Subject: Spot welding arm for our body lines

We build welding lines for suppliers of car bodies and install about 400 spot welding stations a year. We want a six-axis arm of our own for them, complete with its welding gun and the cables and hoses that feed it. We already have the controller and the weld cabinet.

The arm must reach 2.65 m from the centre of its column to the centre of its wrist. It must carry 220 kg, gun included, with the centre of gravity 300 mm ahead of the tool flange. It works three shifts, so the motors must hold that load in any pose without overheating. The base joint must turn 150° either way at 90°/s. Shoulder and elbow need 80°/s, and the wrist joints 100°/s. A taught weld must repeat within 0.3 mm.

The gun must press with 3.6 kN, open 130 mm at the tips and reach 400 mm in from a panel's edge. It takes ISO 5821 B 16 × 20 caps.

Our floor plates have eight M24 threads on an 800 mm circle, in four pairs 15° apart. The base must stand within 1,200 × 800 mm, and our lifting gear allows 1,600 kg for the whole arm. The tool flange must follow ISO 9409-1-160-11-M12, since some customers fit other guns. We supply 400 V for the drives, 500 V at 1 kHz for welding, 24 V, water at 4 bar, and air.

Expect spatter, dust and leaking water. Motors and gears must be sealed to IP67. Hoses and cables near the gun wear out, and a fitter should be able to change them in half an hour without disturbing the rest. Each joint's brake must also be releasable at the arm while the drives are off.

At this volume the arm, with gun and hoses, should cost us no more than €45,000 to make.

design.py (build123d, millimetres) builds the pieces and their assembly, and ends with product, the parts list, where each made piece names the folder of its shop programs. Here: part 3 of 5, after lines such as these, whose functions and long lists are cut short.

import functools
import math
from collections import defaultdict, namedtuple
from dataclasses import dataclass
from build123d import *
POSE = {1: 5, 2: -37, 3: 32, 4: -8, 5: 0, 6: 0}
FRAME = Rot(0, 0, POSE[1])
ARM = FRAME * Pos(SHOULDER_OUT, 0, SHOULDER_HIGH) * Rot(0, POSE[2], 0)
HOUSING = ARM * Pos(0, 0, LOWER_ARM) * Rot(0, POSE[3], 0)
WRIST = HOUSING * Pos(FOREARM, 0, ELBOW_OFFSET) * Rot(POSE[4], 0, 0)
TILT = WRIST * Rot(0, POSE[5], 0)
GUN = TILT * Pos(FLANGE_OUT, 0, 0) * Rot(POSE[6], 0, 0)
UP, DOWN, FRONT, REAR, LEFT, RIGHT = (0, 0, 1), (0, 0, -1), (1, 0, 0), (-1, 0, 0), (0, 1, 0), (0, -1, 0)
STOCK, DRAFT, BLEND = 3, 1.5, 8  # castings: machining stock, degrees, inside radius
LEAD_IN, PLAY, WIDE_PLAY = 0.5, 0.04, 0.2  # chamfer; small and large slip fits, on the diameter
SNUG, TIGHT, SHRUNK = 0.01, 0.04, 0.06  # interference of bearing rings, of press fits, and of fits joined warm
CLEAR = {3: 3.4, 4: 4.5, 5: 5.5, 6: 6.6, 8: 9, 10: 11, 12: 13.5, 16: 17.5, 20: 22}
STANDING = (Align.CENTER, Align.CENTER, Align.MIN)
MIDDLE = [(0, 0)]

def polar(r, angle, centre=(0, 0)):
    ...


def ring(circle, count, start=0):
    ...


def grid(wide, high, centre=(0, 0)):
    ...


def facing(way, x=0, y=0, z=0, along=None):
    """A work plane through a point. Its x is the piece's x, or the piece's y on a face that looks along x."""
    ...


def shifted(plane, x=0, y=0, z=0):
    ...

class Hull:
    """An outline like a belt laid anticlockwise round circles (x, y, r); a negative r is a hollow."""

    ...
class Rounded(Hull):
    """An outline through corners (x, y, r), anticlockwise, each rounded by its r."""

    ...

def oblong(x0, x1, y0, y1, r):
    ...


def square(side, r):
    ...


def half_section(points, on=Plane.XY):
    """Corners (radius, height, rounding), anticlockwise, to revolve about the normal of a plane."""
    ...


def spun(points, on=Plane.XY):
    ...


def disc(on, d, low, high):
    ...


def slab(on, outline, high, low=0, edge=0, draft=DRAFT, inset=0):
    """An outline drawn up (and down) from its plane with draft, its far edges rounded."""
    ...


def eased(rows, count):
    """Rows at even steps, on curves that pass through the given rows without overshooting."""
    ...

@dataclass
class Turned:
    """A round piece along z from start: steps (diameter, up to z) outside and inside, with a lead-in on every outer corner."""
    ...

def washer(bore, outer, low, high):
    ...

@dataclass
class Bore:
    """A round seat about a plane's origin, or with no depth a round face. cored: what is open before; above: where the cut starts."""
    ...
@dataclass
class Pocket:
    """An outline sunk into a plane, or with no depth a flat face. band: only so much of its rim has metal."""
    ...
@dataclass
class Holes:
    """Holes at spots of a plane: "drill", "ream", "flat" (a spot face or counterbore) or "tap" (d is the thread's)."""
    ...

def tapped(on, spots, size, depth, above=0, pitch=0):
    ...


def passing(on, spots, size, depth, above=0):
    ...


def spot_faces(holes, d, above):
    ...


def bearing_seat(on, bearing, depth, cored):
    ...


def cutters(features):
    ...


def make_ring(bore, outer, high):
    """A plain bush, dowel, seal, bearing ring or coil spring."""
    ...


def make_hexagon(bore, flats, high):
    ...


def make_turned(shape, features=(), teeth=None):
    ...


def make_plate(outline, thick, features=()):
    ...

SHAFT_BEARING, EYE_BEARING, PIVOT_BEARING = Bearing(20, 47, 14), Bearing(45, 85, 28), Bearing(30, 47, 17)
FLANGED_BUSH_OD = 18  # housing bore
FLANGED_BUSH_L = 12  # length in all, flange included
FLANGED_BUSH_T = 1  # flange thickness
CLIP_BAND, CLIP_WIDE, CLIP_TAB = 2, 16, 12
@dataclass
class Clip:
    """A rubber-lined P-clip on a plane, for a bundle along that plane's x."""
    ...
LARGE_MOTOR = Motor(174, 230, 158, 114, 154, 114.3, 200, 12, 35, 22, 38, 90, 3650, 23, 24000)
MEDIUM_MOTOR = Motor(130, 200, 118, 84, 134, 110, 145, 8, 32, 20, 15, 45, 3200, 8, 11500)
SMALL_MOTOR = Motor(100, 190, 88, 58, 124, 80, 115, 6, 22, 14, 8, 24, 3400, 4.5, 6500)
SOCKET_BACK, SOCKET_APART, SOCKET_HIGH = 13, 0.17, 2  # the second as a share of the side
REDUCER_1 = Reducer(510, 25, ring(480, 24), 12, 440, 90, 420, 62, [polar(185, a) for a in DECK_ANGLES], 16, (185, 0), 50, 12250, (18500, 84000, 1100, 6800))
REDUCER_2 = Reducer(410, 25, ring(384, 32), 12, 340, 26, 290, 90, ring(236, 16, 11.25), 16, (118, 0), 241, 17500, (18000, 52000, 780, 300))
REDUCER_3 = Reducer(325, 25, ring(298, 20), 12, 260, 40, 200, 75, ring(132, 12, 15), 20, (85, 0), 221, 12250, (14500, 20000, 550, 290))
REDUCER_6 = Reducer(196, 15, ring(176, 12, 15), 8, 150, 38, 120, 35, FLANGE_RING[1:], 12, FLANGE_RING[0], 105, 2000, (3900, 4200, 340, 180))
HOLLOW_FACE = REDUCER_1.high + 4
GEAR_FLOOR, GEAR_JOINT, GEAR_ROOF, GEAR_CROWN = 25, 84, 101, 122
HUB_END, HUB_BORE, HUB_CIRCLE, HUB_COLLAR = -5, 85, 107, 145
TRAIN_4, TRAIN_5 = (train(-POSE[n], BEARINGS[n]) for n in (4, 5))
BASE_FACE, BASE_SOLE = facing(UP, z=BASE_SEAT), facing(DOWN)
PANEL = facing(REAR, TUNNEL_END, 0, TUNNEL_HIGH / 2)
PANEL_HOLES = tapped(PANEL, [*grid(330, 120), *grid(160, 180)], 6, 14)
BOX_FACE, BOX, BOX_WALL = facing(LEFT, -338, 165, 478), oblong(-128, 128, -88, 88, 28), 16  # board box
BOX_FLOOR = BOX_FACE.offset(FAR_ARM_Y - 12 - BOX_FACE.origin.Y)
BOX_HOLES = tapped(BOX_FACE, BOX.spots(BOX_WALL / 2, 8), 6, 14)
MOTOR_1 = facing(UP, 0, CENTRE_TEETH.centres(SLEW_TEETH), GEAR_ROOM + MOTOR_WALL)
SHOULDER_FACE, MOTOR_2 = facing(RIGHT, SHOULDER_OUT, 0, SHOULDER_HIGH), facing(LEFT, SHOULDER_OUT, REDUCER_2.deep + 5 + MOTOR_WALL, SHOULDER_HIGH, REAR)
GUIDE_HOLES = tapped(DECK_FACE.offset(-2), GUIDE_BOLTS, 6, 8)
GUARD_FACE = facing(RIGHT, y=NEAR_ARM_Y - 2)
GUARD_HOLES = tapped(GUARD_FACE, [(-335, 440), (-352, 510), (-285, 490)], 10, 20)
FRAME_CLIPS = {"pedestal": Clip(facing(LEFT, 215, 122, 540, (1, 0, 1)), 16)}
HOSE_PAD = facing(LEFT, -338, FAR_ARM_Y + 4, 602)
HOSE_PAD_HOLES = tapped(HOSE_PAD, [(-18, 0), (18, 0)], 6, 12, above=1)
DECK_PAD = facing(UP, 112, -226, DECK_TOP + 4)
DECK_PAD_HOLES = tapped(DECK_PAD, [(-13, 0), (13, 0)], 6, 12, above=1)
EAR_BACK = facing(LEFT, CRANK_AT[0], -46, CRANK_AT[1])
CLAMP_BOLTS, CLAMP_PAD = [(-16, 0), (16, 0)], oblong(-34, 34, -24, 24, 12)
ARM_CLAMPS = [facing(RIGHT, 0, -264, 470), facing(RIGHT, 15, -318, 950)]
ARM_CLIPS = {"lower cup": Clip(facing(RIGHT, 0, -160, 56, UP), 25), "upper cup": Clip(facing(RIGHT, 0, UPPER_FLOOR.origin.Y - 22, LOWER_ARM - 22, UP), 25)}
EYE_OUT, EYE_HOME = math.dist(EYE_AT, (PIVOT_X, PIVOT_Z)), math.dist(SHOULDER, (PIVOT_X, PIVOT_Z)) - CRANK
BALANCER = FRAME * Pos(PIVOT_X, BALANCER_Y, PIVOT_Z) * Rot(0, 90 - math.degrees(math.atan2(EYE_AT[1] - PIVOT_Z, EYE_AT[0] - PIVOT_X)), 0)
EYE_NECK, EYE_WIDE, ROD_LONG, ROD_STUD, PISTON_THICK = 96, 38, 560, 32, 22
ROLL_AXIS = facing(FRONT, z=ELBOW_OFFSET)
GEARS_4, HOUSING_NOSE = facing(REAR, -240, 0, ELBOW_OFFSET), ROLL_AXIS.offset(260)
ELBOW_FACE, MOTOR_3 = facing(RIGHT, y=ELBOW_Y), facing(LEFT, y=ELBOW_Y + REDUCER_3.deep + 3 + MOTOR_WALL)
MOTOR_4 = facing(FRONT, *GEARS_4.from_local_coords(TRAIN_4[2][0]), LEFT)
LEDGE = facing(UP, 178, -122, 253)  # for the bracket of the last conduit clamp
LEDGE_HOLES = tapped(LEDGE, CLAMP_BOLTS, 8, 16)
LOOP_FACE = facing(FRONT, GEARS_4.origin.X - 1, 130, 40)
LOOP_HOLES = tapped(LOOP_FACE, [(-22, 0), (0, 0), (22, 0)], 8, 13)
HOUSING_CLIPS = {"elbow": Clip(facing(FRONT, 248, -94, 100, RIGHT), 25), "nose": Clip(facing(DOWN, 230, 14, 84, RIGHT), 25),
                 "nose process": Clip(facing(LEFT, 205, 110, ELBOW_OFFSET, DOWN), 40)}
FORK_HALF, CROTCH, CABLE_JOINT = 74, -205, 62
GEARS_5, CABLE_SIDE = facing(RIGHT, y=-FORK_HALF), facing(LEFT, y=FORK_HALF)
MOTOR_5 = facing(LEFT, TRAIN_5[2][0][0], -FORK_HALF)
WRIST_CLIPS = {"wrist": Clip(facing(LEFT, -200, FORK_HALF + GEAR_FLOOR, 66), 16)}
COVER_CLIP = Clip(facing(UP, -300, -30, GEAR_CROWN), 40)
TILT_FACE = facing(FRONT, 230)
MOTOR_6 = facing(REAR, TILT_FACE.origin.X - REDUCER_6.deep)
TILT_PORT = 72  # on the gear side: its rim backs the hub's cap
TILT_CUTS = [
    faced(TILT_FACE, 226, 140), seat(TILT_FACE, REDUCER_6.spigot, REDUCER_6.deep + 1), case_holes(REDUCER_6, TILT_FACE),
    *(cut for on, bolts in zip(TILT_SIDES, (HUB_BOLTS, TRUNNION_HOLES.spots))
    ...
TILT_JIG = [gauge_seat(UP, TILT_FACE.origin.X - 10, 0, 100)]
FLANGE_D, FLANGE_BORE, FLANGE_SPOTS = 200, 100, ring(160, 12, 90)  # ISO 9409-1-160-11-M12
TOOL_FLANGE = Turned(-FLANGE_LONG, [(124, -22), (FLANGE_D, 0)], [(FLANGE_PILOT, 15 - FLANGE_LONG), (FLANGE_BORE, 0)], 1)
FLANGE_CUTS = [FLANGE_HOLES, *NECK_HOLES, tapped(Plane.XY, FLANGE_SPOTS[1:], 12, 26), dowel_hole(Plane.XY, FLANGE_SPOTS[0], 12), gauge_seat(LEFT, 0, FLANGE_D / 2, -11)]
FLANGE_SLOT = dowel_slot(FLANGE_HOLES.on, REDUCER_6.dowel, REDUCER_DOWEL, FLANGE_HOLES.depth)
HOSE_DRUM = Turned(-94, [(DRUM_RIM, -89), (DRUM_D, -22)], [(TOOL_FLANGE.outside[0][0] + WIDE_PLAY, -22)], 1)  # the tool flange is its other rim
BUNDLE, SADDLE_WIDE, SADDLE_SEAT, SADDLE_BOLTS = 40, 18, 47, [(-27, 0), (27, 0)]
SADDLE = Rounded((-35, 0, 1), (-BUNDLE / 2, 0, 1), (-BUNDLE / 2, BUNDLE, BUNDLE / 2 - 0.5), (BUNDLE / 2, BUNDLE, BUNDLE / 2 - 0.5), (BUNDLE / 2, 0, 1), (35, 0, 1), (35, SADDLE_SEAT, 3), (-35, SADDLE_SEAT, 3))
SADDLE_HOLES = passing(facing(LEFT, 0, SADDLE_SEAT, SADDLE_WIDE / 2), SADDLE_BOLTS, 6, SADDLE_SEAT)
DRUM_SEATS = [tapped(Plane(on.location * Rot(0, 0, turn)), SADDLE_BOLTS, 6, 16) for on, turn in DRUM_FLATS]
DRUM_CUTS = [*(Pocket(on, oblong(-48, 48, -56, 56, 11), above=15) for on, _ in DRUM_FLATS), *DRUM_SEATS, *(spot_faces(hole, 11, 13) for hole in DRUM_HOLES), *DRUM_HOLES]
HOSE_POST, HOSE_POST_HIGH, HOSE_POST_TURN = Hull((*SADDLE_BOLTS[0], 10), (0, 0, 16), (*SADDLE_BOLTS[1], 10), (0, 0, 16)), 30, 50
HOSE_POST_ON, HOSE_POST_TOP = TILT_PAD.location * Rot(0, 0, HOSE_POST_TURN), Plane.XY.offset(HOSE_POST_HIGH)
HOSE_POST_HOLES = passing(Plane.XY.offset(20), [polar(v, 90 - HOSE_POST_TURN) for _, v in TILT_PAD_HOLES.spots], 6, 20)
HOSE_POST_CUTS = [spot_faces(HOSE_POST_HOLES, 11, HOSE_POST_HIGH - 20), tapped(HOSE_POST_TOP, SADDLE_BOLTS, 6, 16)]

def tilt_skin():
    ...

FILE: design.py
@functools.cache
def tilt_room():
    with BuildPart() as room:
        add(slab(Plane.XZ, Hull((0, 0, 64), (200, -46, 14), (200, 46, 14)), 55, -55, edge=5))
        add([disc(TILT_FACE, REDUCER_6.spigot - 2 * STOCK, -REDUCER_6.deep - 3, 30), disc(Plane.XZ, HUB_BORE, -90, 0), disc(Plane.XZ, TILT_PORT, 0, 90)])
    return room.part


def make_tilt_housing():
    with BuildPart() as tilt:
        add(tilt_skin())
        add(tilt_room(), mode=Mode.SUBTRACT)
        add(cutters([*TILT_CUTS, *TILT_JIG]), mode=Mode.SUBTRACT)
    return tilt.part


def make_tool_flange():
    return make_turned(TOOL_FLANGE, [*FLANGE_CUTS, FLANGE_SLOT])


def make_hose_drum():
    return make_turned(HOSE_DRUM, DRUM_CUTS)


def make_hose_saddle():
    return make_plate(SADDLE, SADDLE_WIDE, [SADDLE_HOLES])


def make_hose_post():
    return make_plate(HOSE_POST, HOSE_POST_HIGH, [*HOSE_POST_CUTS, HOSE_POST_HOLES])


# ---------------------------------------------------------------- gun: x from the tool flange; its flat pieces are drawn in (x, z)
GUN_PIVOT, GUN_TAIL, GUN_FOOT, GUN_TIPS, GUN_OPENS = (431, -2), (360, 245), (215, -10), (1165, 41), 12
GUN_HALF, GUN_CHEEK_THICK, ROCKER_THICK, JAW_THICK = 50, 12, 60, 40
BRACKET_DISC, BRACKET_LONG, BRACKET_BLOCK = 20, 100, oblong(-GUN_HALF, GUN_HALF, -54, 54, 6)
GUN_BRACKET = Turned(-6, [(FLANGE_BORE - WIDE_PLAY, 0), (FLANGE_D + 6, BRACKET_DISC), (150, BRACKET_LONG)], lead=1)
BRACKET_HOLES = passing(Plane.XY.offset(BRACKET_DISC), FLANGE_SPOTS[1:], 12, BRACKET_DISC)
BRACKET_SPOTS = grid(32, 64, (68, 0))
BRACKET_CUTS = [BRACKET_HOLES, Holes(BRACKET_HOLES.on, FLANGE_SPOTS[:1], 12, BRACKET_DISC + 1, "ream"), Bore(Plane.XY.offset(BRACKET_LONG), 50, BRACKET_LONG - 10),
                *(tapped(facing((s, 0, 0), s * GUN_HALF, along=UP), BRACKET_SPOTS, 10, 20) for s in (-1, 1))]

# A jaw is drawn from the point where the tips meet.
JAW = Rounded((-580, 100, 3), (-430, 100, 60), (-310, 107, 200), (-185, 87, 200), (-77.6, 69, 3), (-66.3, 133, 5), (-165, 160, 80), (-240, 198, 80),
              (-310, 227, 90), (-410, 217, 30), (-438, 195, 12), (-580, 195, 3))
JAW_RIB, JAW_RIB_SUNK = Rounded((-452, 192, 11), (-310, 188, 200), (-130, 152, 11), (-130, 245, 11), (-452, 245, 11)), 12
JAW_WINDOWS = [(-382, 160), (-323, 157), (-263, 147), (-204, 130)]
MOVING, FIXED, JAW_MIDDLE, SLEEVE_HOLE = 1, -1, 147.5, 16.5
HEEL_AT, HEEL_BOLTS = -543, [(u, v) for u in (-25, 0, 25) for v in (-29, 29)]  # these six M12 hold 3.2 kNm by friction, and the tips ask 1.95
JAW_BOLTS = {MOVING: [(u - 512, JAW_MIDDLE + v) for u, v in MIDDLE + ring(70, 6)], FIXED: [(HEEL_AT + u, JAW_MIDDLE + v) for u, v in HEEL_BOLTS]}
HOLDER_D, HOLDER_WALL, HOLDER_SLOPE, HOLDER_SUNK, HOLDER_EXIT = 28, 10, 10, 54, (-73, 95)
JAW_SOCKET = Plane((*HOLDER_EXIT, JAW_THICK / 2), (*polar(1, 90 - HOLDER_SLOPE), 0), (*polar(1, -HOLDER_SLOPE), 0))
JAW_TOP, JAW_UNDER = Plane.XY.offset(JAW_THICK), facing(DOWN)
JAW_CLAMP = [tuple(JAW_SOCKET.from_local_coords((27, 0, -z)))[:2] for z in range(9, 74, 16)]
SLIT, SLIT_SAW = 2, 100
SLIT_PATH = [tuple(JAW_SOCKET.from_local_coords((SLIT_SAW / 2 + 4, 0, z)))[:2] for z in (56, -36)]
# Water enters the brass head at its rear port, runs through the cooling tube into the cap, and comes back round that tube to the front port; none touches the jaw.
WATER_SEAT, WATER_SEAL, COOLING_TUBE, COOLING_SUNK, COOLING_GAP = 12.5, (10, 1.5), (6, 4), 85, 2
WATER_SLEEVE = Turned(-102, [(HOLDER_D - WIDE_PLAY, -HOLDER_SUNK), (WATER_SEAT - 2 * PLAY, 10 - HOLDER_SUNK)])  # the holder shuts it in
WATER_WAYS = [Holes(Plane.XY.offset(10 - HOLDER_SUNK), MIDDLE, d, depth) for d, depth in ((8, 28), (COOLING_TUBE[0], 51))]
WATER_GROOVE = (WATER_SEAL[0] + 0.1, 4 - HOLDER_SUNK, 6 - HOLDER_SUNK)
WATER_PORTS = Holes(facing(RIGHT, y=-10.5, along=UP), [(-66, 0), (-91, 0)], 16, 0, "flat", 4)
WATER_SLEEVE_CUTS = [WATER_PORTS, *(tapped(WATER_PORTS.on, [spot], 8, depth, pitch=1) for spot, depth in zip(WATER_PORTS.spots, (10.5, 7.5)))]
JAW_HEEL = tapped(facing(REAR, -580, JAW_MIDDLE, JAW_THICK / 2), [(-12, 0), (12, 0)], 8, 16)
JAW_BORE = Holes(JAW_SOCKET, MIDDLE, HOLDER_D, -WATER_SLEEVE.start - 1, "ream", angle=118)
JAW_CLIP = Clip(facing(DOWN, -353, 125, along=REAR), 16)  # keeps the cooling hoses out of the throat
JAW_JIG = {MOVING: [JAW_CLIP.hole, JAW_BORE], FIXED: [JAW_BORE, JAW_HEEL]}
JAW_PORTS = [polar(z, -HOLDER_SLOPE, HOLDER_EXIT) for z, _ in WATER_PORTS.spots]
JAW_CUTS = {side: [
    *(Bore(shifted(JAW_TOP, *p), 40, JAW_THICK + 0.5) for p in JAW_WINDOWS), Holes(JAW_TOP, JAW_BOLTS[side], bolt_hole, JAW_THICK + 0.5, "flat"),
    Holes(JAW_TOP, JAW_CLAMP, CLEAR[6], JAW_THICK + 0.5, "flat"), Pocket(JAW_TOP, JAW_RIB, JAW_RIB_SUNK), Pocket(JAW_UNDER, JAW_RIB.flipped(), JAW_RIB_SUNK),
    Holes(far_side, [(x, -side * y) for x, y in JAW_PORTS], 18, JAW_THICK / 2, "flat")] for side, bolt_hole, far_side in ((MOVING, CLEAR[12], JAW_UNDER), (FIXED, SLEEVE_HOLE, JAW_TOP))}
CAP_D, CAP_LONG, CAP_GAUGE, CAP_SOCKET, CAP_TIP = 16, 20, 12, 9.5, 0.5  # ISO 5821 B 16 x 20, on a 1 : 10 taper
CAP_MOUTH = CAP_TIP + CAP_LONG
TAPER_START, TAPER_END = CAP_MOUTH - 8, CAP_MOUTH + 2  # the cap key goes in behind the cap
HOLDER_START = polar(-HOLDER_SUNK, -HOLDER_SLOPE, HOLDER_EXIT)
Holder = namedtuple("Holder", "knee slant toe")  # a bend or none, a straight at that slant, and a bend into the line of the tips
HOLDERS = {MOVING: Holder(0, HOLDER_SLOPE, 68), FIXED: Holder(42, 38, 42)}
HOLDER_NECK = [(0, HOLDER_D - 0.4), (0.55, 19.5), (1, 17)]  # share of the way, diameter: it thins with the bending moment, and the tip force asks 130 MPa at most
SEAT_LEAD, SEAT_LEAD_ANGLE = 2, 15  # for the water seal, ISO 3601-2
SEAT_MOUTH = WATER_SEAT + 2 * SEAT_LEAD * math.tan(math.radians(SEAT_LEAD_ANGLE))
HOLDER_SEAT = Holes(Plane((*HOLDER_START, 0), z_dir=(*polar(-1, -HOLDER_SLOPE), 0)), MIDDLE, WATER_SEAT, 10, "ream", angle=118)

JAW_SPOTS = {side: [(GUN_TIPS[0] + u, GUN_TIPS[1] + side * v) for u, v in bolts] for side, bolts in JAW_BOLTS.items()}
SHUNT_FACE = 405
ROCKER = Hull((*GUN_PIVOT, 48), (590, 20, -60), (690, 122, 26), (716, 232, 10), (660, 232, 30), (590, 214, 60), (525, 240, 28), (450, 262, -40),
              (*GUN_TAIL, 22), (SHUNT_FACE - 40, 150, -40), (SHUNT_FACE - 20, 66, -20))
ROCKER_TOP, ROCKER_UNDER = Plane.XY.offset(ROCKER_THICK), facing(DOWN)
ROCKER_CUTS = [
    Bore(shifted(ROCKER_TOP, *GUN_PIVOT), 40, ROCKER_THICK + 0.5), bearing_seat(shifted(ROCKER_TOP, *GUN_PIVOT), PIVOT_BEARING, PIVOT_BEARING.wide, 40),
    Bore(shifted(ROCKER_TOP, 490, 130), 84, ROCKER_THICK + 0.5), Holes(ROCKER_TOP, JAW_SPOTS[MOVING], CLEAR[12], 20, "flat"),
    bearing_seat(shifted(ROCKER_UNDER, GUN_PIVOT[0], -GUN_PIVOT[1]), PIVOT_BEARING, PIVOT_BEARING.wide, 40),
    Pocket(ROCKER_UNDER, oblong(572, 760, GUN_TIPS[1] + 99.8, GUN_TIPS[1] + 195.2, 11).flipped(), (ROCKER_THICK + JAW_THICK) / 2),
]
SHUNT_BOLTS = [(0, -13), (0, 13)]
SHUNT_HIGH, SHUNT_FOOT, SHUNT_THICK, SHUNT_WIDE = 120, 334, 10, 60
ROCKER_JIG = [Holes(ROCKER_TOP, [GUN_TAIL], 16, ROCKER_THICK + 1, "ream"), tapped(facing(REAR, SHUNT_FACE, SHUNT_HIGH, ROCKER_THICK / 2), SHUNT_BOLTS, 8, 18),
              PIN_LOCK := tapped(facing(LEFT, GUN_TAIL[0], GUN_TAIL[1] + 22, ROCKER_THICK / 2), MIDDLE, 6, 17)]

TRANSFORMER = (320, 565, -205, -66)  # x from and to, z from and to
TRANSFORMER_SPOTS = grid(150, 80, (450, -142))
PRIMARY_SOCKET, SENSOR_SOCKET = (facing(REAR, TRANSFORMER[0] - SOCKET_HIGH, y, -93) for y in (14, -32))  # sealed; the second for thermostat and current coil
CONDUCTOR_THICK, CONDUCTOR_BOLTS = 20, grid(68, 44)
CONDUCTOR_FACE = facing(FRONT, TRANSFORMER[1], 0, GUN_TIPS[1] - 147.5)
CONDUCTOR, CONDUCTOR_HOLES = oblong(-47, 47, -35, 35, 6), passing(Plane.XY.offset(11), CONDUCTOR_BOLTS, 8, 11)
HEEL_HOLES = passing(facing(DOWN, z=9, along=LEFT), JAW_HEEL.spots, 8, 11)
CONDUCTOR_CUTS = [spot_faces(CONDUCTOR_HOLES, 15, 9), CONDUCTOR_HOLES, spot_faces(HEEL_HOLES, 15, 9), HEEL_HOLES]
MANIFOLD_FACE, MANIFOLD = facing(REAR, TRANSFORMER[0], 0, -163), (90, 80, 40)
MANIFOLD_TOP, HOSE_PITCH, NIPPLE_HIGH, NIPPLE_SUNK, NIPPLE_BORE = Plane.XY.offset(MANIFOLD[2]), 24, 5, {8: 6, 16: 12}, {8: 5, 16: 7}
MANIFOLD_HOLES = passing(MANIFOLD_TOP, [(-26, HOSE_PITCH / 2), (26, HOSE_PITCH / 2)], 6, MANIFOLD[2])
INLETS = tapped(MANIFOLD_TOP, [(0, k * HOSE_PITCH) for k in (-1, 0, 1)], 16, 14.5, pitch=1.5)  # air, water out, water in
OUTLETS = tapped(facing(FRONT, MANIFOLD[0] / 2), grid(HOSE_PITCH, 14, (HOSE_PITCH / 2, 14)), 8, 10, pitch=1)
AIR_PORT = tapped(OUTLETS.on, [(-HOSE_PITCH, 23)], 8, 10, pitch=1)  # plugged: a servo gun takes no air
PORT_SEAL, PORT_GLANDS = (10, 2), Holes(facing(DOWN), [(x, -y) for x, y in INLETS.spots[1:]], 14, 1.6, "flat")  # round the transformer's water ports
MANIFOLD_CUTS = [MANIFOLD_HOLES, PORT_GLANDS, INLETS, Holes(MANIFOLD_TOP, INLETS.spots[1:], 8, MANIFOLD[2] + 1), OUTLETS, AIR_PORT, Holes(OUTLETS.on, OUTLETS.spots + AIR_PORT.spots, 5, MANIFOLD[0] / 2)]
GUN_CHEEK = Rounded((36, -52, 6), (150, -52, 14), (140, -210, 14), (676, -206, 30), (676, -60, 14), (560, -52, 60), (470, 46, 50), (170, 30, 40), (120, 52, 20), (36, 52, 6))
GUN_CHEEK_TOP = Plane.XY.offset(GUN_CHEEK_THICK)
GUN_CLIP, CHEEK_CLIP = Clip(facing(RIGHT, 158, GUN_HALF, -172), 40), Clip(facing(LEFT, 322, GUN_HALF + GUN_CHEEK_THICK, -68, (-1, 0, -3)), 16)
GUN_CHEEK_WINDOWS = [((308, -168), 60), ((320, -22), 70), ((225, -110), 70)]
PIN_BUSH = Turned(GUN_HALF - 2, [(66, GUN_HALF), (25 - PLAY, GUN_HALF + GUN_CHEEK_THICK + 2)], [(20, GUN_HALF + GUN_CHEEK_THICK + 2)], 0.3)  # insulates the live rocker's pin
FORK_INSIDE, FORK_THICK = ROCKER_THICK / 2 + FLANGED_BUSH_T + 0.2, FLANGED_BUSH_L - FLANGED_BUSH_T  # plastic bushes in the fork insulate the drive from the rocker
SHROUD_SPOTS = [(185, -45), (500, -70)]
GUN_CHEEK_CUTS = [passing(GUN_CHEEK_TOP, [*BRACKET_SPOTS, *TRANSFORMER_SPOTS], 10, GUN_CHEEK_THICK), tapped(GUN_CHEEK_TOP, SHROUD_SPOTS, 6, GUN_CHEEK_THICK + 2),
                  passing(GUN_CHEEK_TOP, JAW_SPOTS[FIXED], 12, GUN_CHEEK_THICK),
                  Holes(GUN_CHEEK_TOP, [GUN_PIVOT], 25, GUN_CHEEK_THICK + 1, "ream"), Holes(GUN_CHEEK_TOP, [GUN_FOOT], 16, GUN_CHEEK_THICK + 1, "ream"),
                  tapped(GUN_CHEEK_TOP, [(p.position.X, p.position.Z) for clip in (GUN_CLIP, CHEEK_CLIP) for p in clip.hole.places()], 6, GUN_CHEEK_THICK + 2)]
INSULATOR, INSULATOR_THICK = oblong(-579, -497, 104, 191, 6), 2
PACKER_THICK, NUT_PLATE = GUN_HALF - JAW_THICK / 2 - INSULATOR_THICK, (74, 80, 12)
INSULATOR_HOLES, PACKER_HOLES = (Holes(Plane.XY.offset(thick), JAW_BOLTS[FIXED], SLEEVE_HOLE, thick + 0.5, "flat") for thick in (INSULATOR_THICK, PACKER_THICK))
NUT_PLATE_HOLES = tapped(Plane.XY.offset(NUT_PLATE[2]), HEEL_BOLTS, 12, NUT_PLATE[2] + 4)
INSULATING_SLEEVE = (13, 16, 2 * GUN_HALF - 0.5)

SHROUD = Rounded((122, -240, 40), (526, -235, 24), (560, -249, 28), (594, -234, 24), (716, -232, 66), (730, -110, 60), (664, -18, 60), (648, 70, 50), (482, 250, 50),
                 (428, 278, 60), (340, 350, 26), (203, 160, 40), (190, 105, 40), (140, 30, 50), (114, -100, 200))
SHROUD_WALL, SHROUD_DRAFT, SHROUD_EDGE, SHROUD_POST, SHROUD_BOSS, SHROUD_BOSS_HIGH = 3, 4, 12, 40, 92, 112
SEAM = 0.4  # each shroud stands so far off the middle
SHROUD_HIGH = GUN_HALF + GUN_CHEEK_THICK + SHROUD_POST + SHROUD_WALL - SEAM
SHROUD_WAIST = [(100, 60), (200, 90), (330, 120), (420, 126), (520, 100), (600, 104), (760, 104)]
SHROUD_BROW = [(100, 400), (330, 274), (440, 212), (530, 140), (600, 112), (760, 100)]
SHROUD_SILL = [(100, -112), (250, -114), (340, -130), (560, -232), (760, -330)]
SHROUD_DIMPLE, SHROUD_NOSE = (585, -10), 540
SHROUD_NOTCHES = [  # for bracket, process bundle, drive plugs, rocker and fixed jaw
    Pocket(facing(DOWN), outline.flipped(), deep) for outline, deep in (
        (oblong(95, 185, -56, 56, 11), 63), (oblong(95, 150, -205, -140, 11), 58), (oblong(165, 235, 90, 172, 11), 32),
        (Rounded((425, 230, 11), (620, 30, 11), (690, 50, 11), (460, 300, 11)), 44), (oblong(660, 760, -160, -52, 11), 44))]
SHROUD_HOLES = [Holes(facing(DOWN, z=high - SHROUD_WALL), [(x, -z) for x, z in spots], CLEAR[size], SHROUD_WALL + 0.6, "flat", above=1)
                for high, spots, size in ((SHROUD_BOSS_HIGH, [GUN_PIVOT], 12), (SHROUD_HIGH, SHROUD_SPOTS, 6))]
PIN_END, SHROUD_OUT = SEAM + SHROUD_BOSS_HIGH - SHROUD_WALL, SEAM + SHROUD_BOSS_HIGH
GUN_PIN = Turned(-PIN_END, [(19, -GUN_HALF - 14), (20 - PLAY, -PIN_BUSH.start), (PIVOT_BEARING.bore + SNUG, PIN_BUSH.start), (20 - PLAY, GUN_HALF + 14), (19, PIN_END)], lead=0.4)
GUN_PIN_HOLES = [tapped(facing((0, 0, s), z=s * PIN_END), MIDDLE, 12, 22) for s in (1, -1)]
GUN_SPACER = Turned(ROCKER_THICK / 2 + 0.15, [(64, PIN_BUSH.start)], [(PIVOT_BEARING.bore + 0.1, PIN_BUSH.start)])  # the rocker's thrust bearing
FOOT_PIN = Turned(-GUN_HALF - 11, [(16 - PLAY, -GUN_HALF), (20, GUN_HALF), (16 - PLAY, GUN_HALF + 11)])
CYLINDER_OUT, CYLINDER_BODY, CYLINDER_SIDE = math.dist(GUN_FOOT, GUN_TAIL), 200, 80

CYLINDER = GUN * Pos(GUN_FOOT[0], 0, GUN_FOOT[1]) * Rot(0, math.degrees(math.atan2(GUN_TAIL[0] - GUN_FOOT[0], GUN_TAIL[1] - GUN_FOOT[1])), 0)
CYLINDER_SOCKETS = [facing(REAR, -CYLINDER_SIDE / 2 - SOCKET_HIGH, y, 128) for y in (-13, 13)]


def make_gun_bracket():
    with BuildPart() as bracket:
        add(make_turned(GUN_BRACKET))
        with BuildSketch(Plane.XY.offset(BRACKET_DISC)):
            Circle(FLANGE_D / 2)
            add(BRACKET_BLOCK.face(), mode=Mode.SUBTRACT)
        extrude(amount=BRACKET_LONG, mode=Mode.SUBTRACT)
        add(cutters(BRACKET_CUTS), mode=Mode.SUBTRACT)
    return bracket.part


def make_gun_cheek():
    return make_plate(GUN_CHEEK, GUN_CHEEK_THICK, [*(Bore(shifted(GUN_CHEEK_TOP, *p), d, GUN_CHEEK_THICK) for p, d in GUN_CHEEK_WINDOWS), *GUN_CHEEK_CUTS])


def make_rocker():
    return make_plate(ROCKER, ROCKER_THICK, [*ROCKER_CUTS, *ROCKER_JIG])


def make_jaw(side):
    with BuildPart() as jaw:
        extrude(JAW.face(), JAW_THICK)
        add(cutters(JAW_CUTS[side]), mode=Mode.SUBTRACT)
        extrude(Pos(0, 0, (JAW_THICK - SLIT) / 2) * Hull(*[(*p, SLIT_SAW / 2) for p in SLIT_PATH]).face(), SLIT, mode=Mode.SUBTRACT)
        add(cutters(JAW_JIG[side]), mode=Mode.SUBTRACT)
    return jaw.part


def make_moving_jaw():
    return make_jaw(MOVING)


def make_fixed_jaw():
    return make_jaw(FIXED)


def taper(z):
    """A point of the cap's taper, so far from the weld."""
    return (CAP_GAUGE + (z - CAP_MOUTH) / 10) / 2, z


def holder_neck(h):
    """The centre line from the jaw to the line of the tips."""
    with BuildLine() as neck:
        knee = Vector(polar(1, -HOLDER_SLOPE, HOLDER_EXIT))
        if h.knee:
            knee = JernArc(knee, polar(1, -HOLDER_SLOPE), h.knee, HOLDER_SLOPE - h.slant) @ 1
        across = -knee.X - h.toe * (1 - math.sin(math.radians(h.slant)))
        shin = Line(knee, knee + polar(across / math.cos(math.radians(h.slant)), -h.slant))
        JernArc(shin @ 1, shin % 1, h.toe, h.slant - 90)
    return neck.wire()


def along_holder(h, d, sunk, tip, bore=0):
    """A round bar or tube on a holder's centre line, from so deep in the jaw to so far from the weld."""
    neck, start = holder_neck(h), Vector(polar(-sunk, -HOLDER_SLOPE, HOLDER_EXIT))
    with BuildPart() as bar:
        with BuildSketch(Plane(start, z_dir=neck % 0)):
            Circle(d / 2)
            if bore:
                Circle(bore / 2, mode=Mode.SUBTRACT)
        sweep(path=Wire([Edge.make_line(start, neck @ 0), *neck.edges(), Edge.make_line(neck @ 1, (0, tip))]))
    return bar.part


def neck_rings(h, count):
    neck = holder_neck(h)
    return [(Plane(neck @ share, UP, neck % share), d / 2) for share, d in eased(HOLDER_NECK, count)]


def make_holder(h):
    rings = neck_rings(h, 25)
    toe, r = rings[-1][0].origin.Y, rings[-1][1]
    with BuildPart() as holder:
        loft([Face(Wire.make_circle(radius, on)) for on, radius in rings])
        add(disc(HOLDER_SEAT.on, HOLDER_D, -HOLDER_SUNK - 1, 0))
        add(spun([(0, TAPER_START), taper(TAPER_START), taper(TAPER_END), (r - PLAY, TAPER_END), (r - PLAY, toe), (0, toe)], facing(LEFT)))
        add([along_holder(h, HOLDER_D - 2 * HOLDER_WALL, HOLDER_SUNK + 1, 0), *HOLDER_SEAT.cutters()], mode=Mode.SUBTRACT)
        add(spun([(0, -SEAT_LEAD), (WATER_SEAT / 2, -SEAT_LEAD), (SEAT_MOUTH / 2, 0), (0, 0)], HOLDER_SEAT.on), mode=Mode.SUBTRACT)
    return holder.part


def make_upper_electrode_holder():
    return make_holder(HOLDERS[MOVING])


def make_lower_electrode_holder():
    return make_holder(HOLDERS[FIXED])


def make_cooling_tube(h):
    tip = CAP_MOUTH - CAP_SOCKET + COOLING_GAP
    with BuildPart() as tube:
        add(along_holder(h, COOLING_TUBE[0] + 2 * TIGHT, COOLING_SUNK, tip, COOLING_TUBE[1]))
        split(bisect_by=Plane((0, tip + 2, 0), z_dir=(0, 1, 1)))  # cut aslant, so that the cap can't shut it
    return tube.part


def make_water_sleeve():
    with BuildPart() as sleeve:
        add(make_turned(WATER_SLEEVE, [*WATER_WAYS, *WATER_SLEEVE_CUTS]))
        revolve(washer(WATER_GROOVE[0], WATER_SEAT, *WATER_GROOVE[1:]), Axis.Z, mode=Mode.SUBTRACT)
    return sleeve.part


def make_electrode_cap():
    bottom = CAP_MOUTH - CAP_SOCKET
    with BuildPart() as cap:
        revolve(half_section([(0, CAP_TIP), (3, CAP_TIP), (CAP_D / 2, CAP_TIP + 5, 4), (CAP_D / 2, CAP_MOUTH), taper(CAP_MOUTH), taper(bottom), (0, bottom)]), Axis.Z)
    return cap.part


def make_conductor():
    return make_plate(CONDUCTOR, CONDUCTOR_THICK, CONDUCTOR_CUTS)


def make_insulator():
    return make_plate(INSULATOR, INSULATOR_THICK, [INSULATOR_HOLES])


def make_packer():
    return make_plate(INSULATOR, PACKER_THICK, [PACKER_HOLES])


def make_nut_plate():
    with BuildPart() as plate:
        Box(*NUT_PLATE, align=STANDING)
        add(NUT_PLATE_HOLES.cutters(), mode=Mode.SUBTRACT)
    return plate.part


def make_pin_bush():
    return make_turned(PIN_BUSH)


def make_insulating_sleeve():
    return make_ring(*INSULATING_SLEEVE)


def make_gun_pin():
    return make_turned(GUN_PIN, GUN_PIN_HOLES)


def make_gun_spacer():
    return make_turned(GUN_SPACER)


def make_foot_pin():
    return make_turned(FOOT_PIN)


def make_nipple(size):
    """A hose nipple that screws into a port; the hose's ferrule stands on its hexagon."""
    with BuildPart() as nipple:
        add(make_hexagon(NIPPLE_BORE[size], size + 3, NIPPLE_HIGH))
        revolve(washer(NIPPLE_BORE[size], size, -NIPPLE_SUNK[size], 0), Axis.Z)
    return nipple.part


def make_manifold():
    with BuildPart() as manifold:
        Box(*MANIFOLD, align=STANDING)
        add(cutters(MANIFOLD_CUTS), mode=Mode.SUBTRACT)
    return manifold.part


TRANSFORMER_HOLES = [tapped(facing(RIGHT, y=-GUN_HALF), TRANSFORMER_SPOTS, 10, 20), tapped(facing(LEFT, y=GUN_HALF), [(x, -z) for x, z in TRANSFORMER_SPOTS], 10, 20),
                     tapped(CONDUCTOR_FACE, CONDUCTOR_BOLTS, 8, 17), tapped(MANIFOLD_FACE, MANIFOLD_HOLES.spots, 6, 12),
                     SHUNT_HOLES := tapped(facing(UP, SHUNT_FOOT, 0, TRANSFORMER[3]), SHUNT_BOLTS, 8, 18)]


def make_transformer():
    with BuildPart() as transformer:
        extrude(Plane.XZ * oblong(*TRANSFORMER, 2).face(), GUN_HALF, both=True)
        add([disc(on, d, -SOCKET_HIGH - 1, 0) for on, d in ((PRIMARY_SOCKET, 44), (SENSOR_SOCKET, 16))])
        add(cutters([*TRANSFORMER_HOLES, Holes(MANIFOLD_FACE, INLETS.spots[1:], 8, 15)]), mode=Mode.SUBTRACT)
    return transformer.part


def make_shunt():
    low, back, t = TRANSFORMER[3], SHUNT_FACE - SHUNT_THICK, SHUNT_THICK
    strap = Rounded((322, low, 0), (366, low, 18), (366, 40, 32), (SHUNT_FACE, 79, 40), (SHUNT_FACE, SHUNT_HIGH + 14, 0), (back, SHUNT_HIGH + 14, 0),
                    (back, 82, 40 - t), (366 - t, 43, 32 + t), (366 - t, low + t, 18 - t), (322, low + t, 0))
    with BuildPart() as shunt:
        extrude(Plane.XZ * strap.face(), SHUNT_WIDE / 2, both=True)
        add(cutters([passing(on, SHUNT_BOLTS, 8, t) for on in (SHUNT_HOLES.on.offset(t), facing(REAR, back, 0, SHUNT_HIGH, UP))]), mode=Mode.SUBTRACT)
    return shunt.part


def make_gun_cylinder():
    with BuildPart() as cylinder:
        extrude(Pos(0, 0, 16) * square(CYLINDER_SIDE, 12).face(), CYLINDER_BODY - 16)
        add([disc(Plane.XZ, 40, 0.2 - GUN_HALF, GUN_HALF - 0.2), *(disc(on, 20, -SOCKET_HIGH - 1, 0) for on in CYLINDER_SOCKETS)])
        add([disc(Plane.XZ, 20 + PLAY, -GUN_HALF, GUN_HALF), disc(Plane.XY, 28, 60, CYLINDER_BODY)], mode=Mode.SUBTRACT)
    return cylinder.part


def make_gun_rod():
    with BuildPart() as rod:
        extrude(Plane.XZ * Hull((0, 0, 17), (-14, -45, 3), (14, -45, 3)).face(), FORK_INSIDE + FORK_THICK, both=True)
        Box(40, 2 * FORK_INSIDE, 72, mode=Mode.SUBTRACT)
        add(disc(Plane.XY, 28 - PLAY, -180, -40))
        add(disc(Plane.XZ, FLANGED_BUSH_OD, -50, 50), mode=Mode.SUBTRACT)
    return rod.part


def shroud_height(x, z):
    """The shroud's side: a full belly, a waist above it, a narrow brow, a sunk sill, a dimple and a tapering nose."""
    def level(line):
        run = lambda u: next((a[1] + (b[1] - a[1]) * (u - a[0]) / (b[0] - a[0]) for a, b in zip(line, line[1:]) if u <= b[0]), line[-1][1])
        return sum(run(x + 10 * k) for k in range(-3, 4)) / 7

    ease = lambda t: (1 - math.cos(math.pi * min(max(t, 0), 1))) / 2
    waist, nose = z - level(SHROUD_WAIST), max(x - SHROUD_NOSE, 0)
    return (SHROUD_HIGH - 18 * ease((waist + 22) / 48) + 6 * ease((waist - 38) / 28) - 26 * ease((z - level(SHROUD_BROW) + 28) / 60)
            - 6 * ease((level(SHROUD_SILL) - z + 13) / 26) - 9 * ease(1 - math.dist((x, z), SHROUD_DIMPLE) / 85) - nose ** 2 / 760)


def shroud_body(wall):
    """The solid shape of the right half, or the room that lies a wall inside it."""
    def point(x, z):
        normal = Vector(shroud_height(x - 0.5, z) - shroud_height(x + 0.5, z), shroud_height(x, z - 0.5) - shroud_height(x, z + 0.5), 1).normalized()
        return Vector(x, z, shroud_height(x, z) - wall / normal.Z)

    def beyond(x):
        line = [point(x, z) for z in range(-260, 351, 10)]
        return Face(Wire([Edge.make_spline(line, parameters=list(range(len(line)))), *Wire.make_polygon([line[-1], (x, line[-1].Y, 200), (x, line[0].Y, 200), line[0]], False).edges()]))

    with BuildPart() as body:
        add(slab(Plane.XY, SHROUD, SHROUD_BOSS_HIGH + 10, draft=SHROUD_DRAFT, inset=wall))
        loft([beyond(x) for x in range(100, 761, 20)], mode=Mode.SUBTRACT)
        fillet(body.faces().filter_by(lambda face: face.center().Z > 1).sort_by(SortBy.AREA)[-1].edges(), SHROUD_EDGE - wall)
        crown = SHROUD_BOSS / 2 - 0.6 * wall
        add(spun([(0, -12), (crown + 7, -12), (crown, 0, 6 - wall), (0, 0)], facing(UP, *GUN_PIVOT, SHROUD_BOSS_HIGH - wall)))
    return body.part


@functools.cache
def make_right_shroud():
    with BuildPart() as shroud:
        add(shroud_body(0))
        add(shroud_body(SHROUD_WALL), mode=Mode.SUBTRACT)
        add(cutters([*SHROUD_NOTCHES, *SHROUD_HOLES]), mode=Mode.SUBTRACT)
    return shroud.part


def make_left_shroud():
    with BuildPart() as shroud:
        add(make_right_shroud())
        mirror(about=Plane.XZ, mode=Mode.REPLACE)
    return shroud.part


# ---------------------------------------------------------------- sheet pieces
@dataclass
class Sheet:
    """A blank with holes ((x, y), d), windows and tapped holes, folded across x at bends (x, degrees) with a radius of 1.5 thicknesses."""

    outline: Hull
    thick: float
    holes: list
    taps: list = ()
    bends: list = ()
    windows: list = ()
    k: float = 0.43

    @property
    def radius(self):
        return 1.5 * self.thick

    def allowance(self, angle):
        return math.radians(abs(angle)) * (self.radius + self.k * self.thick)

    def hinge(self, x, angle):
        return Pos(x - self.allowance(angle) / 2, 0, self.thick + self.radius if angle > 0 else -self.radius)

    def folded(self, x):
        """What the bends before x do to the blank there."""
        move = Location()
        for at, angle in self.bends:
            if at < x:
                move *= self.hinge(at, angle) * Rot(0, -angle, 0) * self.hinge(at, angle).inverse() * Pos(-self.allowance(angle), 0, 0)
        return move


def make_sheet(s):
    with BuildPart() as blank:
        extrude(s.outline.face(), s.thick)
        top = Plane.XY.offset(s.thick)
        add(cutters([*(Bore(shifted(top, *p), d, s.thick) for p, d in s.holes), *(Pocket(top, w, s.thick) for w in s.windows), *s.taps]), mode=Mode.SUBTRACT)
    ends = [-1000, *(x + side * s.allowance(angle) / 2 for x, angle in s.bends for side in (-1, 1)), 1000]
    with BuildPart() as sheet:
        for start, end, bend in zip(ends[::2], ends[1::2], [*s.bends, None]):
            leg = blank.part & Solid.make_box(end - start, 2000, s.thick, Plane((start, -1000, 0)))
            add(s.folded(start) * leg)
            if bend:
                axis = Axis(s.hinge(*bend).position, (0, -bend[1], 0))
                add(s.folded(start) * Solid.revolve(leg.faces().sort_by(Axis.X)[-1], abs(bend[1]), axis))
    return sheet.part


def sheet_taps(thick, spots, size, pitch=0):
    return tapped(Plane.XY.offset(thick), spots, size, thick + 3, pitch=pitch)


def clear_of(holes, spots=None):
    return [(p, CLEAR[holes.d]) for p in spots or holes.spots]


def clip_on(s, place, turn, d):
    """A clip on the tapped hole of a bracket, turned about its screw."""
    x, y = s.taps[0].spots[0]
    return Clip(Plane(place * s.folded(x) * Pos(x, y, s.thick) * Rot(0, 0, turn) * Pos(0, -d / 2 - CLIP_TAB)), d)


# The guard on the frame's near arm carries the first conduit clamp. Its x runs to the rear, its y downward.
GUARD_CLAMP, GUARD_CLIP_SPOT = (212, -606), (552, -652)
GUARD = Sheet(Rounded((178, -690, 10), (246, -690, 10), (256, -580, 20), (380, -556, 40), (480, -556, 30), (542, -664, 12), (660, -664, 10), (660, -500, 10),
                      (596, -500, 6), (515, -384, 24), (335, -396, 24), (252, -480, 30), (178, -560, 14)), 8,
              clear_of(GUARD_HOLES, [(-x, -z) for x, z in GUARD_HOLES.spots]),
              [sheet_taps(8, [GUARD_CLIP_SPOT], 6), sheet_taps(8, [(GUARD_CLAMP[0], GUARD_CLAMP[1] + u) for u, _ in CLAMP_BOLTS], 8)], [(616, -90)])
GUARD_ON = GUARD_FACE.location * Rot(0, 0, 180)
GUARD_CLIP = clip_on(GUARD, GUARD_ON, -72, 40)
BRACKET_THICK = 6
# The dress pack parts at the loop bracket's last leg, so that its wrist section can be changed alone.
SOCKET_THREADS = {"Signal socket": 25, "Weld socket": 36, "Gun power socket": 20, "Gun signal socket": 25, "Hose coupling": 16}
COUPLER_BACK, COUPLER_FRONT, PLUG_ROW, HOSE_ROW = -14, 24, 498, 540
LOOP_SOCKETS = {"Gun signal socket": [(PLUG_ROW, -43)], "Weld socket": [(PLUG_ROW, 0)], "Gun power socket": [(PLUG_ROW, 42)], "Hose coupling": [(HOSE_ROW, y) for y in (-32, 0, 32)]}
LOOP_BRACKET = Sheet(oblong(-14, HOSE_ROW + 18, -63, 63, 8), BRACKET_THICK, clear_of(LOOP_HOLES, [(0, u) for u, _ in LOOP_HOLES.spots]),
                     [sheet_taps(BRACKET_THICK, [(262, -8), (216, -32)], 6), *(sheet_taps(BRACKET_THICK, spots, SOCKET_THREADS[name], 1.5) for name, spots in LOOP_SOCKETS.items())],
                     [(186, 90), (PLUG_ROW - 38, -90)])
LOOP_ON = LOOP_FACE.location * Rot(0, 0, -90)
LOOP_CLIPS = {"loop process": Clip(Plane(LOOP_ON * LOOP_BRACKET.folded(216) * facing(DOWN, 216).location), 40),
              "loop": clip_on(LOOP_BRACKET, LOOP_ON, 35, 16)}
DECK_BRACKET = Sheet(oblong(-12, 116, -22, 22, 6), BRACKET_THICK, clear_of(DECK_PAD_HOLES, [(0, u) for u, _ in DECK_PAD_HOLES.spots]), [sheet_taps(BRACKET_THICK, [(102, -12)], 6)], [(24, 90)])
DECK_BRACKET_ON = DECK_PAD.location * Rot(0, 0, -90)
DECK_CLIP = clip_on(DECK_BRACKET, DECK_BRACKET_ON, 205, 25)
HOSE_CLIP_SPOT = (116, -186)
HOSE_BRACKET = Sheet(Hull((*HOSE_PAD_HOLES.spots[0], 12), (*HOSE_CLIP_SPOT, 14), (*HOSE_PAD_HOLES.spots[1], 12)), BRACKET_THICK, clear_of(HOSE_PAD_HOLES),
                     [sheet_taps(BRACKET_THICK, [HOSE_CLIP_SPOT], 6)])  # lifts the process bundle over the balancer
HOSE_CLIP = clip_on(HOSE_BRACKET, HOSE_PAD.location, 10, 40)

GASKET_FREE, GASKET, PANEL_THICK = 2, 1.6, 6
POWER_SOCKET, WATER_UNIT = (-85, 35), (60, 35)
PANEL_SOCKETS = {"Signal socket": (-85, -35), "Weld socket": (15, -40), "Gun power socket": (72, -45), "Gun signal socket": (118, -45)}  # no two take the same plug
POWER_BOLTS, WATER_BOLTS = grid(92, 36), [(-56, 0), (56, 0)]
PANEL_OUTLINE = oblong(-174, 174, -98, 98, 12)
CONNECTOR_PLATE = Sheet(PANEL_OUTLINE, PANEL_THICK, [*clear_of(PANEL_HOLES), *(((WATER_UNIT[0] + k * HOSE_PITCH, WATER_UNIT[1]), 17) for k in (-1, 0, 1))], [
    sheet_taps(PANEL_THICK, grid(92, 36, POWER_SOCKET), 4), sheet_taps(PANEL_THICK, [(WATER_UNIT[0] + u, WATER_UNIT[1]) for u, _ in WATER_BOLTS], 6),
    *(sheet_taps(PANEL_THICK, [spot], SOCKET_THREADS[name], 1.5) for name, spot in PANEL_SOCKETS.items())],
    windows=[oblong(POWER_SOCKET[0] - 38, POWER_SOCKET[0] + 38, POWER_SOCKET[1] - 19, POWER_SOCKET[1] + 19, 3)])
PANEL_GASKET = Sheet(PANEL_OUTLINE, GASKET_FREE, clear_of(PANEL_HOLES), windows=[oblong(-156, 156, -80, 80, 14)])
BOX_GASKET = Sheet(BOX.grown(2), GASKET_FREE, clear_of(BOX_HOLES), windows=[BOX.grown(-BOX_WALL)])
Board = namedtuple("Board", "x wide high")
MEASUREMENT_BOARD, BRAKE_BOARD, BOARD_THICK, POST_HIGH = Board(-42, 122, 116), Board(-66, 68, 116), 1.6, 8
BRAKE_AMPS = {1: 1, 2: 1, 3: 1, 4: 0.75, 5: 0.75, 6: 0.5}
LINK_NETS = ["+24V", "GND", "TX+", "TX-", "RX+", "RX-"]  # pair by pair


def resolver_nets(n):
    """Pair by pair; the last is the motor's thermistor, and those of the six axes lie in series."""
    return ["EXC+", "EXC-", f"SIN{n}", "MID", f"COS{n}", "MID", f"PTC{n}", f"PTC{n + 1}" if n < 6 else "GND"]


def board_spots(b, x=0):
    return grid(b.wide - 12, b.high - 12, (x, 0))


POST_HOLES = tapped(BOX_FLOOR.offset(-1), board_spots(MEASUREMENT_BOARD, MEASUREMENT_BOARD.x), 4, 8)
BUTTONS = [(x, y) for y in (-26, 0, 26) for x in (-13, 13)]  # on the brake board, which hangs face down from the cover
BUTTON_HOLES, COVER_POST_HOLES = sheet_taps(5, [(BRAKE_BOARD.x + x, -y) for x, y in BUTTONS], 12, 0.75), sheet_taps(5, board_spots(BRAKE_BOARD, BRAKE_BOARD.x), 4)
BUTTON_GUARD_HOLES = sheet_taps(5, [(BRAKE_BOARD.x, y) for y in (-48, 48)], 4)
BOX_COVER = Sheet(BOX.grown(2), 5, clear_of(BOX_HOLES), [BUTTON_HOLES, COVER_POST_HOLES, BUTTON_GUARD_HOLES])
BUTTON_GUARD = Sheet(oblong(BRAKE_BOARD.x - 34, BRAKE_BOARD.x + 34, -58, 58, 8), 12, [(p, 19) for p in BUTTON_HOLES.spots],  # only a fingertip reaches a button in its well
                     [passing(Plane.XY.offset(12), BUTTON_GUARD_HOLES.spots, 4, 12)])
BATTERY_CLIP, BATTERY_LONG = Clip(shifted(BOX_FLOOR, 66, 48).rotated((0, 180, 0)), 26), 50
BOX_CUTS = [Pocket(BOX_FACE, BOX.grown(6), above=24, band=26), BOX_HOLES, spot_faces(POST_HOLES, 12, 2), POST_HOLES, BATTERY_CLIP.hole]


def make_guard():
    return make_sheet(GUARD)


def make_loop_bracket():
    return make_sheet(LOOP_BRACKET)


def make_hose_bracket():
    return make_sheet(HOSE_BRACKET)


def make_deck_bracket():
    return make_sheet(DECK_BRACKET)


def make_connector_plate():
    return make_sheet(CONNECTOR_PLATE)


def make_panel_gasket():
    return make_sheet(PANEL_GASKET)


def make_box_cover():
    return make_sheet(BOX_COVER)


def make_button_guard():
    return make_sheet(BUTTON_GUARD)


def make_box_gasket():
    return make_sheet(BOX_GASKET)


def make_board(b):
    with BuildPart() as board:
        Box(b.wide, b.high, BOARD_THICK, align=STANDING)
        with Locations(*board_spots(b)):
            Hole(4.3 / 2)
    return board.part


def make_measurement_board():
    return make_board(MEASUREMENT_BOARD)


def make_brake_board():
    return make_board(BRAKE_BOARD)


def make_post(size, flats, high, stud):
    with BuildPart() as post:
        add([make_hexagon(1, flats, high), disc(Plane.XY, size, -stud, high - 1)])
        add(disc(Plane.XY, size, high - stud - 1, high), mode=Mode.SUBTRACT)
    return post.part


def make_round_socket(thread):
    return make_turned(Turned(COUPLER_BACK, [(thread, 0), (thread + 8, 4), (thread + 2, COUPLER_FRONT)], [(0, COUPLER_FRONT - 2), (thread - 3, COUPLER_FRONT)]))


def make_hose_coupling():
    with BuildPart() as coupling:
        add(make_hexagon(NIPPLE_BORE[16], 22, 6))
        revolve(washer(NIPPLE_BORE[16], SOCKET_THREADS["Hose coupling"], COUPLER_BACK, COUPLER_FRONT), Axis.Z)
    return coupling.part


def make_power_socket():
    with BuildPart() as socket:
        extrude(oblong(-52, 52, -24, 24, 4).face(), 4)
        extrude(Pos(0, 0, -12) * oblong(-37, 37, -18, 18, 3).face(), 42)
        add(cutters([Pocket(Plane.XY.offset(30), oblong(-34, 34, -15, 15, 2), 16), passing(Plane.XY.offset(4), POWER_BOLTS, 4, 4)]), mode=Mode.SUBTRACT)
    return socket.part


def make_water_unit():
    with BuildPart() as unit:
        extrude(oblong(-66, 66, -24, 24, 4).face(), 6)
        extrude(oblong(-44, 44, -24, 24, 4).face(), 44)
        add(disc(facing(LEFT, 0, 24, 30), 12, -1, 12))  # M12 socket: the weld cabinet works the valves and reads the switches
        with GridLocations(HOSE_PITCH, 0, 3, 1), Locations((0, 0, -12)):
            Cylinder(8, 72, align=STANDING)
            Cylinder(NIPPLE_BORE[16] / 2, 72, align=STANDING, mode=Mode.SUBTRACT)
        add(passing(Plane.XY.offset(6), WATER_BOLTS, 6, 6).cutters(), mode=Mode.SUBTRACT)
    return unit.part


# ---------------------------------------------------------------- clamps of the dress pack
CONDUIT, BALL_JOINT, CLAMP_WIDE, CLAMP_STAND, CLAMP_HALF = 69, 94, 34, 64, 73
BALL, COLLAR, COLLAR_ROOM, SLIDE_BORE, SLIDE_FLARE = 88, 1.8, 0.25, 78, 26
CLAMP_FOOT = Rounded((-30, -CLAMP_STAND, 4), (30, -CLAMP_STAND, 4), (57, -18, 7), (CLAMP_HALF, -18, 2), (CLAMP_HALF, 0, 1), (-CLAMP_HALF, 0, 1), (-CLAMP_HALF, -18, 2), (-57, -18, 7))
CLAMP_CAP = Hull((1 - CLAMP_HALF, 1, 1), (CLAMP_HALF - 1, 1, 1), (CLAMP_HALF - 2, 12, 2), (60, 21, -7), (0, 0, 56), (-60, 21, -7), (2 - CLAMP_HALF, 12, 2))
CLAMP_EARS, CLAMP_BORE = [(-66, 0), (66, 0)], Bore(Plane.XY.offset(CLAMP_WIDE), BALL_JOINT, CLAMP_WIDE + 0.5)
CLAMP_INSERT = Turned(-COLLAR_ROOM - COLLAR, [(BALL_JOINT + 6, -COLLAR_ROOM), (BALL_JOINT, CLAMP_WIDE + COLLAR_ROOM), (BALL_JOINT + 6, CLAMP_WIDE + COLLAR_ROOM + COLLAR)], lead=0.3)
CLAMP_FOOT_HOLES = passing(facing(LEFT, 0, 9 - CLAMP_STAND, CLAMP_WIDE / 2), CLAMP_BOLTS, 8, 9)
CLAMP_CAP_HOLES = passing(facing(LEFT, 0, 14, CLAMP_WIDE / 2), CLAMP_EARS, 6, 14)
CLAMP_FOOT_CUTS = [CLAMP_BORE, spot_faces(CLAMP_FOOT_HOLES, 14, 22), tapped(facing(LEFT, z=CLAMP_WIDE / 2), CLAMP_EARS, 6, 21)]
CLAMP_ON_PAD = Pos(0, CLAMP_WIDE / 2, CLAMP_STAND) * Rot(90, 0, 0)
# The last clamp stands ahead of its ledge, turned and with its ball swivelled, so that the conduit's bow stays wide as axis 3 bends over backward.
LAST_CLAMP, LAST_CLAMP_TURN, BALL_SWIVEL = (97, -13), 18, 22
LAST_CLAMP_BOLTS = [polar(u, LAST_CLAMP_TURN, LAST_CLAMP) for u, _ in CLAMP_BOLTS]
CLAMP_BRACKET = Sheet(Hull((*CLAMP_BOLTS[0], 15), *((*p, 22) for p in LAST_CLAMP_BOLTS)), 8, clear_of(LEDGE_HOLES), [sheet_taps(8, LAST_CLAMP_BOLTS, 8)])
GUIDE_THICK, GUIDE_EYES = 22, [(-29, 29), (29, 40)]  # the split guides in the tunnel and over axis 1
GUIDE = Rounded((0, -72, 1), (76, -72, 36), (76, 72, 36), (0, 72, 1))
GUIDE_CUTS = [*(Bore(facing(UP, 0, y, GUIDE_THICK), d, GUIDE_THICK + 0.5) for y, d in GUIDE_EYES), Holes(Plane.XY.offset(GUIDE_THICK), GUIDE_HOLES.spots[::3], CLEAR[6], GUIDE_THICK + 0.5, "flat")]


def make_clamp_foot():
    return make_plate(CLAMP_FOOT, CLAMP_WIDE, [*CLAMP_FOOT_CUTS, CLAMP_FOOT_HOLES])


def make_clamp_cap():
    return make_plate(CLAMP_CAP, CLAMP_WIDE, [CLAMP_BORE, CLAMP_CAP_HOLES])


def make_clamp_bracket():
    return make_sheet(CLAMP_BRACKET)


def ball_at(swivel):
    return Pos(0, 0, CLAMP_WIDE / 2) * Rot(0, swivel, 0)


def make_ball_joint(swivel=0):
    low, high, mouth = CLAMP_INSERT.start, CLAMP_INSERT.outside[-1][1], BALL_JOINT / 2 - 1
    with BuildPart() as joint:
        revolve(CLAMP_INSERT.section(), Axis.Z)
        revolve(half_section([(0, low), (mouth, low), (mouth - 8, CLAMP_WIDE / 2), (mouth, high), (0, high)]), Axis.Z, mode=Mode.SUBTRACT)
        with Locations(ball_at(swivel)):
            Sphere(BALL / 2)
            Cylinder(CONDUIT / 2, 2 * BALL, mode=Mode.SUBTRACT)
    return joint.part


def make_slide_sleeve():
    with BuildPart() as sleeve:
        with BuildSketch(Plane.XZ):
            with Locations((SLIDE_BORE / 2 + SLIDE_FLARE, CLAMP_WIDE / 2)):
                Circle(SLIDE_FLARE)
        revolve(axis=Axis.Z)
        revolve(CLAMP_INSERT.section(), Axis.Z, mode=Mode.INTERSECT)
    return sleeve.part


def make_cable_guide():
    return make_plate(GUIDE, GUIDE_THICK, GUIDE_CUTS)


# ---------------------------------------------------------------- where the pieces stand
def on_shaft(gears, shaft):
    (x, y), turn = shaft
    return gears * Pos(x, y) * Rot(0, 0, turn)


def within(link, *holes, z=0):
    return [link * spot for group in holes for spot in group.places(z)]


FLIP, ACROSS = Rot(180, 0, 0), Rot(90, 0, 0)
TRAIN_AT = {4: HOUSING * GEARS_4.location, 5: WRIST * GEARS_5.location}
CABLE_SIDE_AT = WRIST * CABLE_SIDE.location
CABLE_COVER_AT = CABLE_SIDE_AT * Pos(0, 0, CABLE_JOINT - GEAR_JOINT)
TUBE_AT = HOUSING * ROLL_AXIS.location * Rot(0, 0, POSE[4])
WHEEL_AT = {4: TRAIN_AT[4] * Rot(0, 0, -POSE[4]), 5: TILT * GEARS_5.location}
SLOW_AT, FAST_AT, PINION_AT = ({4: on_shaft(TRAIN_AT[4], TRAIN_4[k]), 5: on_shaft(TRAIN_AT[5], TRAIN_5[k])} for k in range(3))
MOTORS = {1: LARGE_MOTOR, 2: LARGE_MOTOR, 3: LARGE_MOTOR, 4: MEDIUM_MOTOR, 5: MEDIUM_MOTOR, 6: SMALL_MOTOR}

MOTOR_AT = {1: FRAME * MOTOR_1.location, 2: FRAME * MOTOR_2.location, 3: HOUSING * MOTOR_3.location, 4: HOUSING * MOTOR_4.location,
            5: WRIST * MOTOR_5.location, 6: TILT * MOTOR_6.location}
MOTOR_BODY = {1: "frame", 2: "frame", 3: "housing", 4: "housing", 5: "wrist", 6: "tilt"}
REDUCERS = {1: REDUCER_1, 2: REDUCER_2, 3: REDUCER_3, 6: REDUCER_6}
CASE_AT = {1: BASE_FACE.location, 2: FRAME * SHOULDER_FACE.location, 3: HOUSING * ELBOW_FACE.location, 6: TILT * TILT_FACE.location}
OUTPUT_AT = {n: CASE_AT[n] * Rot(0, 0, turn) for n, turn in ((1, POSE[1]), (2, -POSE[2]), (3, POSE[3]), (6, POSE[6]))}
CENTRE_WHEEL_AT = OUTPUT_AT[1] * Pos(0, 0, HOLLOW_FACE)
SLEW_PINION_AT = MOTOR_AT[1] * FLIP
EYE_PLACE, CRANK_PIN_AT = BALANCER * facing(RIGHT, 0, EYE_WIDE / 2, EYE_OUT, UP).location, ARM * EAR_BACK.location
PANEL_AT, BOX_AT, BOARDS_AT = PANEL.location * Pos(0, 0, GASKET + CONNECTOR_PLATE.thick), FRAME * BOX_FACE.location, FRAME * POST_HOLES.on.location * Pos(0, 0, POST_HIGH)
BOX_COVER_AT = BOX_AT * Pos(0, 0, GASKET)
COVER_POSTS = [spot * FLIP for spot in within(BOX_COVER_AT, COVER_POST_HOLES, z=-BOX_COVER.thick)]
FLANGE_AT, GUN_SIDE = GUN * facing(FRONT).location, GUN * ACROSS
JAW_AT = {"rocker": GUN_SIDE * Pos(*GUN_TIPS), "gun": GUN_SIDE * Pos(*GUN_TIPS) * FLIP}
JAW_UNDERSIDE, ROCKER_AT, GUN_PIVOT_AT = Pos(0, 0, -JAW_THICK / 2), GUN_SIDE * Pos(0, 0, -ROCKER_THICK / 2), GUN_SIDE * Pos(*GUN_PIVOT)
SOCKET_AT = [(body, at * JAW_UNDERSIDE * JAW_SOCKET.location * Rot(0, 0, turn)) for (body, at), turn in zip(JAW_AT.items(), (0, 180))]
CONDUCTOR_AT, MANIFOLD_AT, CHEEK_OUT = GUN * CONDUCTOR_FACE.location, GUN * MANIFOLD_FACE.location, GUN_HALF + GUN_CHEEK_THICK
CLAMPS = [("frame", FRAME * GUARD_ON * Pos(*GUARD_CLAMP, GUARD.thick) * Rot(0, 0, 90) * CLAMP_ON_PAD), *(("lower arm", ARM * on.location * CLAMP_ON_PAD) for on in ARM_CLAMPS),
          ("housing", HOUSING * LEDGE.location * Pos(*LAST_CLAMP, CLAMP_BRACKET.thick) * Rot(0, 0, 180 + LAST_CLAMP_TURN) * CLAMP_ON_PAD)]
CLIPS = {name: (body, link, clip) for body, link, clips in (
    ("frame", FRAME, FRAME_CLIPS | {"frame process": HOSE_CLIP, "guard": GUARD_CLIP, "deck": DECK_CLIP, "battery": BATTERY_CLIP}), ("lower arm", ARM, ARM_CLIPS), ("housing", HOUSING, HOUSING_CLIPS | LOOP_CLIPS), ("wrist", WRIST, WRIST_CLIPS),
    ("wrist", CABLE_COVER_AT, {"cover": COVER_CLIP}), ("gun", GUN, {"gun": GUN_CLIP, "cheek": CHEEK_CLIP}), ("rocker", JAW_AT["rocker"] * JAW_UNDERSIDE, {"jaw": JAW_CLIP})) for name, clip in clips.items()}
SADDLES = [(body, at * Pos(0, SADDLE_WIDE / 2) * ACROSS) for body, at in (("tilt", TILT * HOSE_POST_ON * HOSE_POST_TOP.location), *(("gun", FLANGE_AT * holes.on.location) for holes in DRUM_SEATS))]
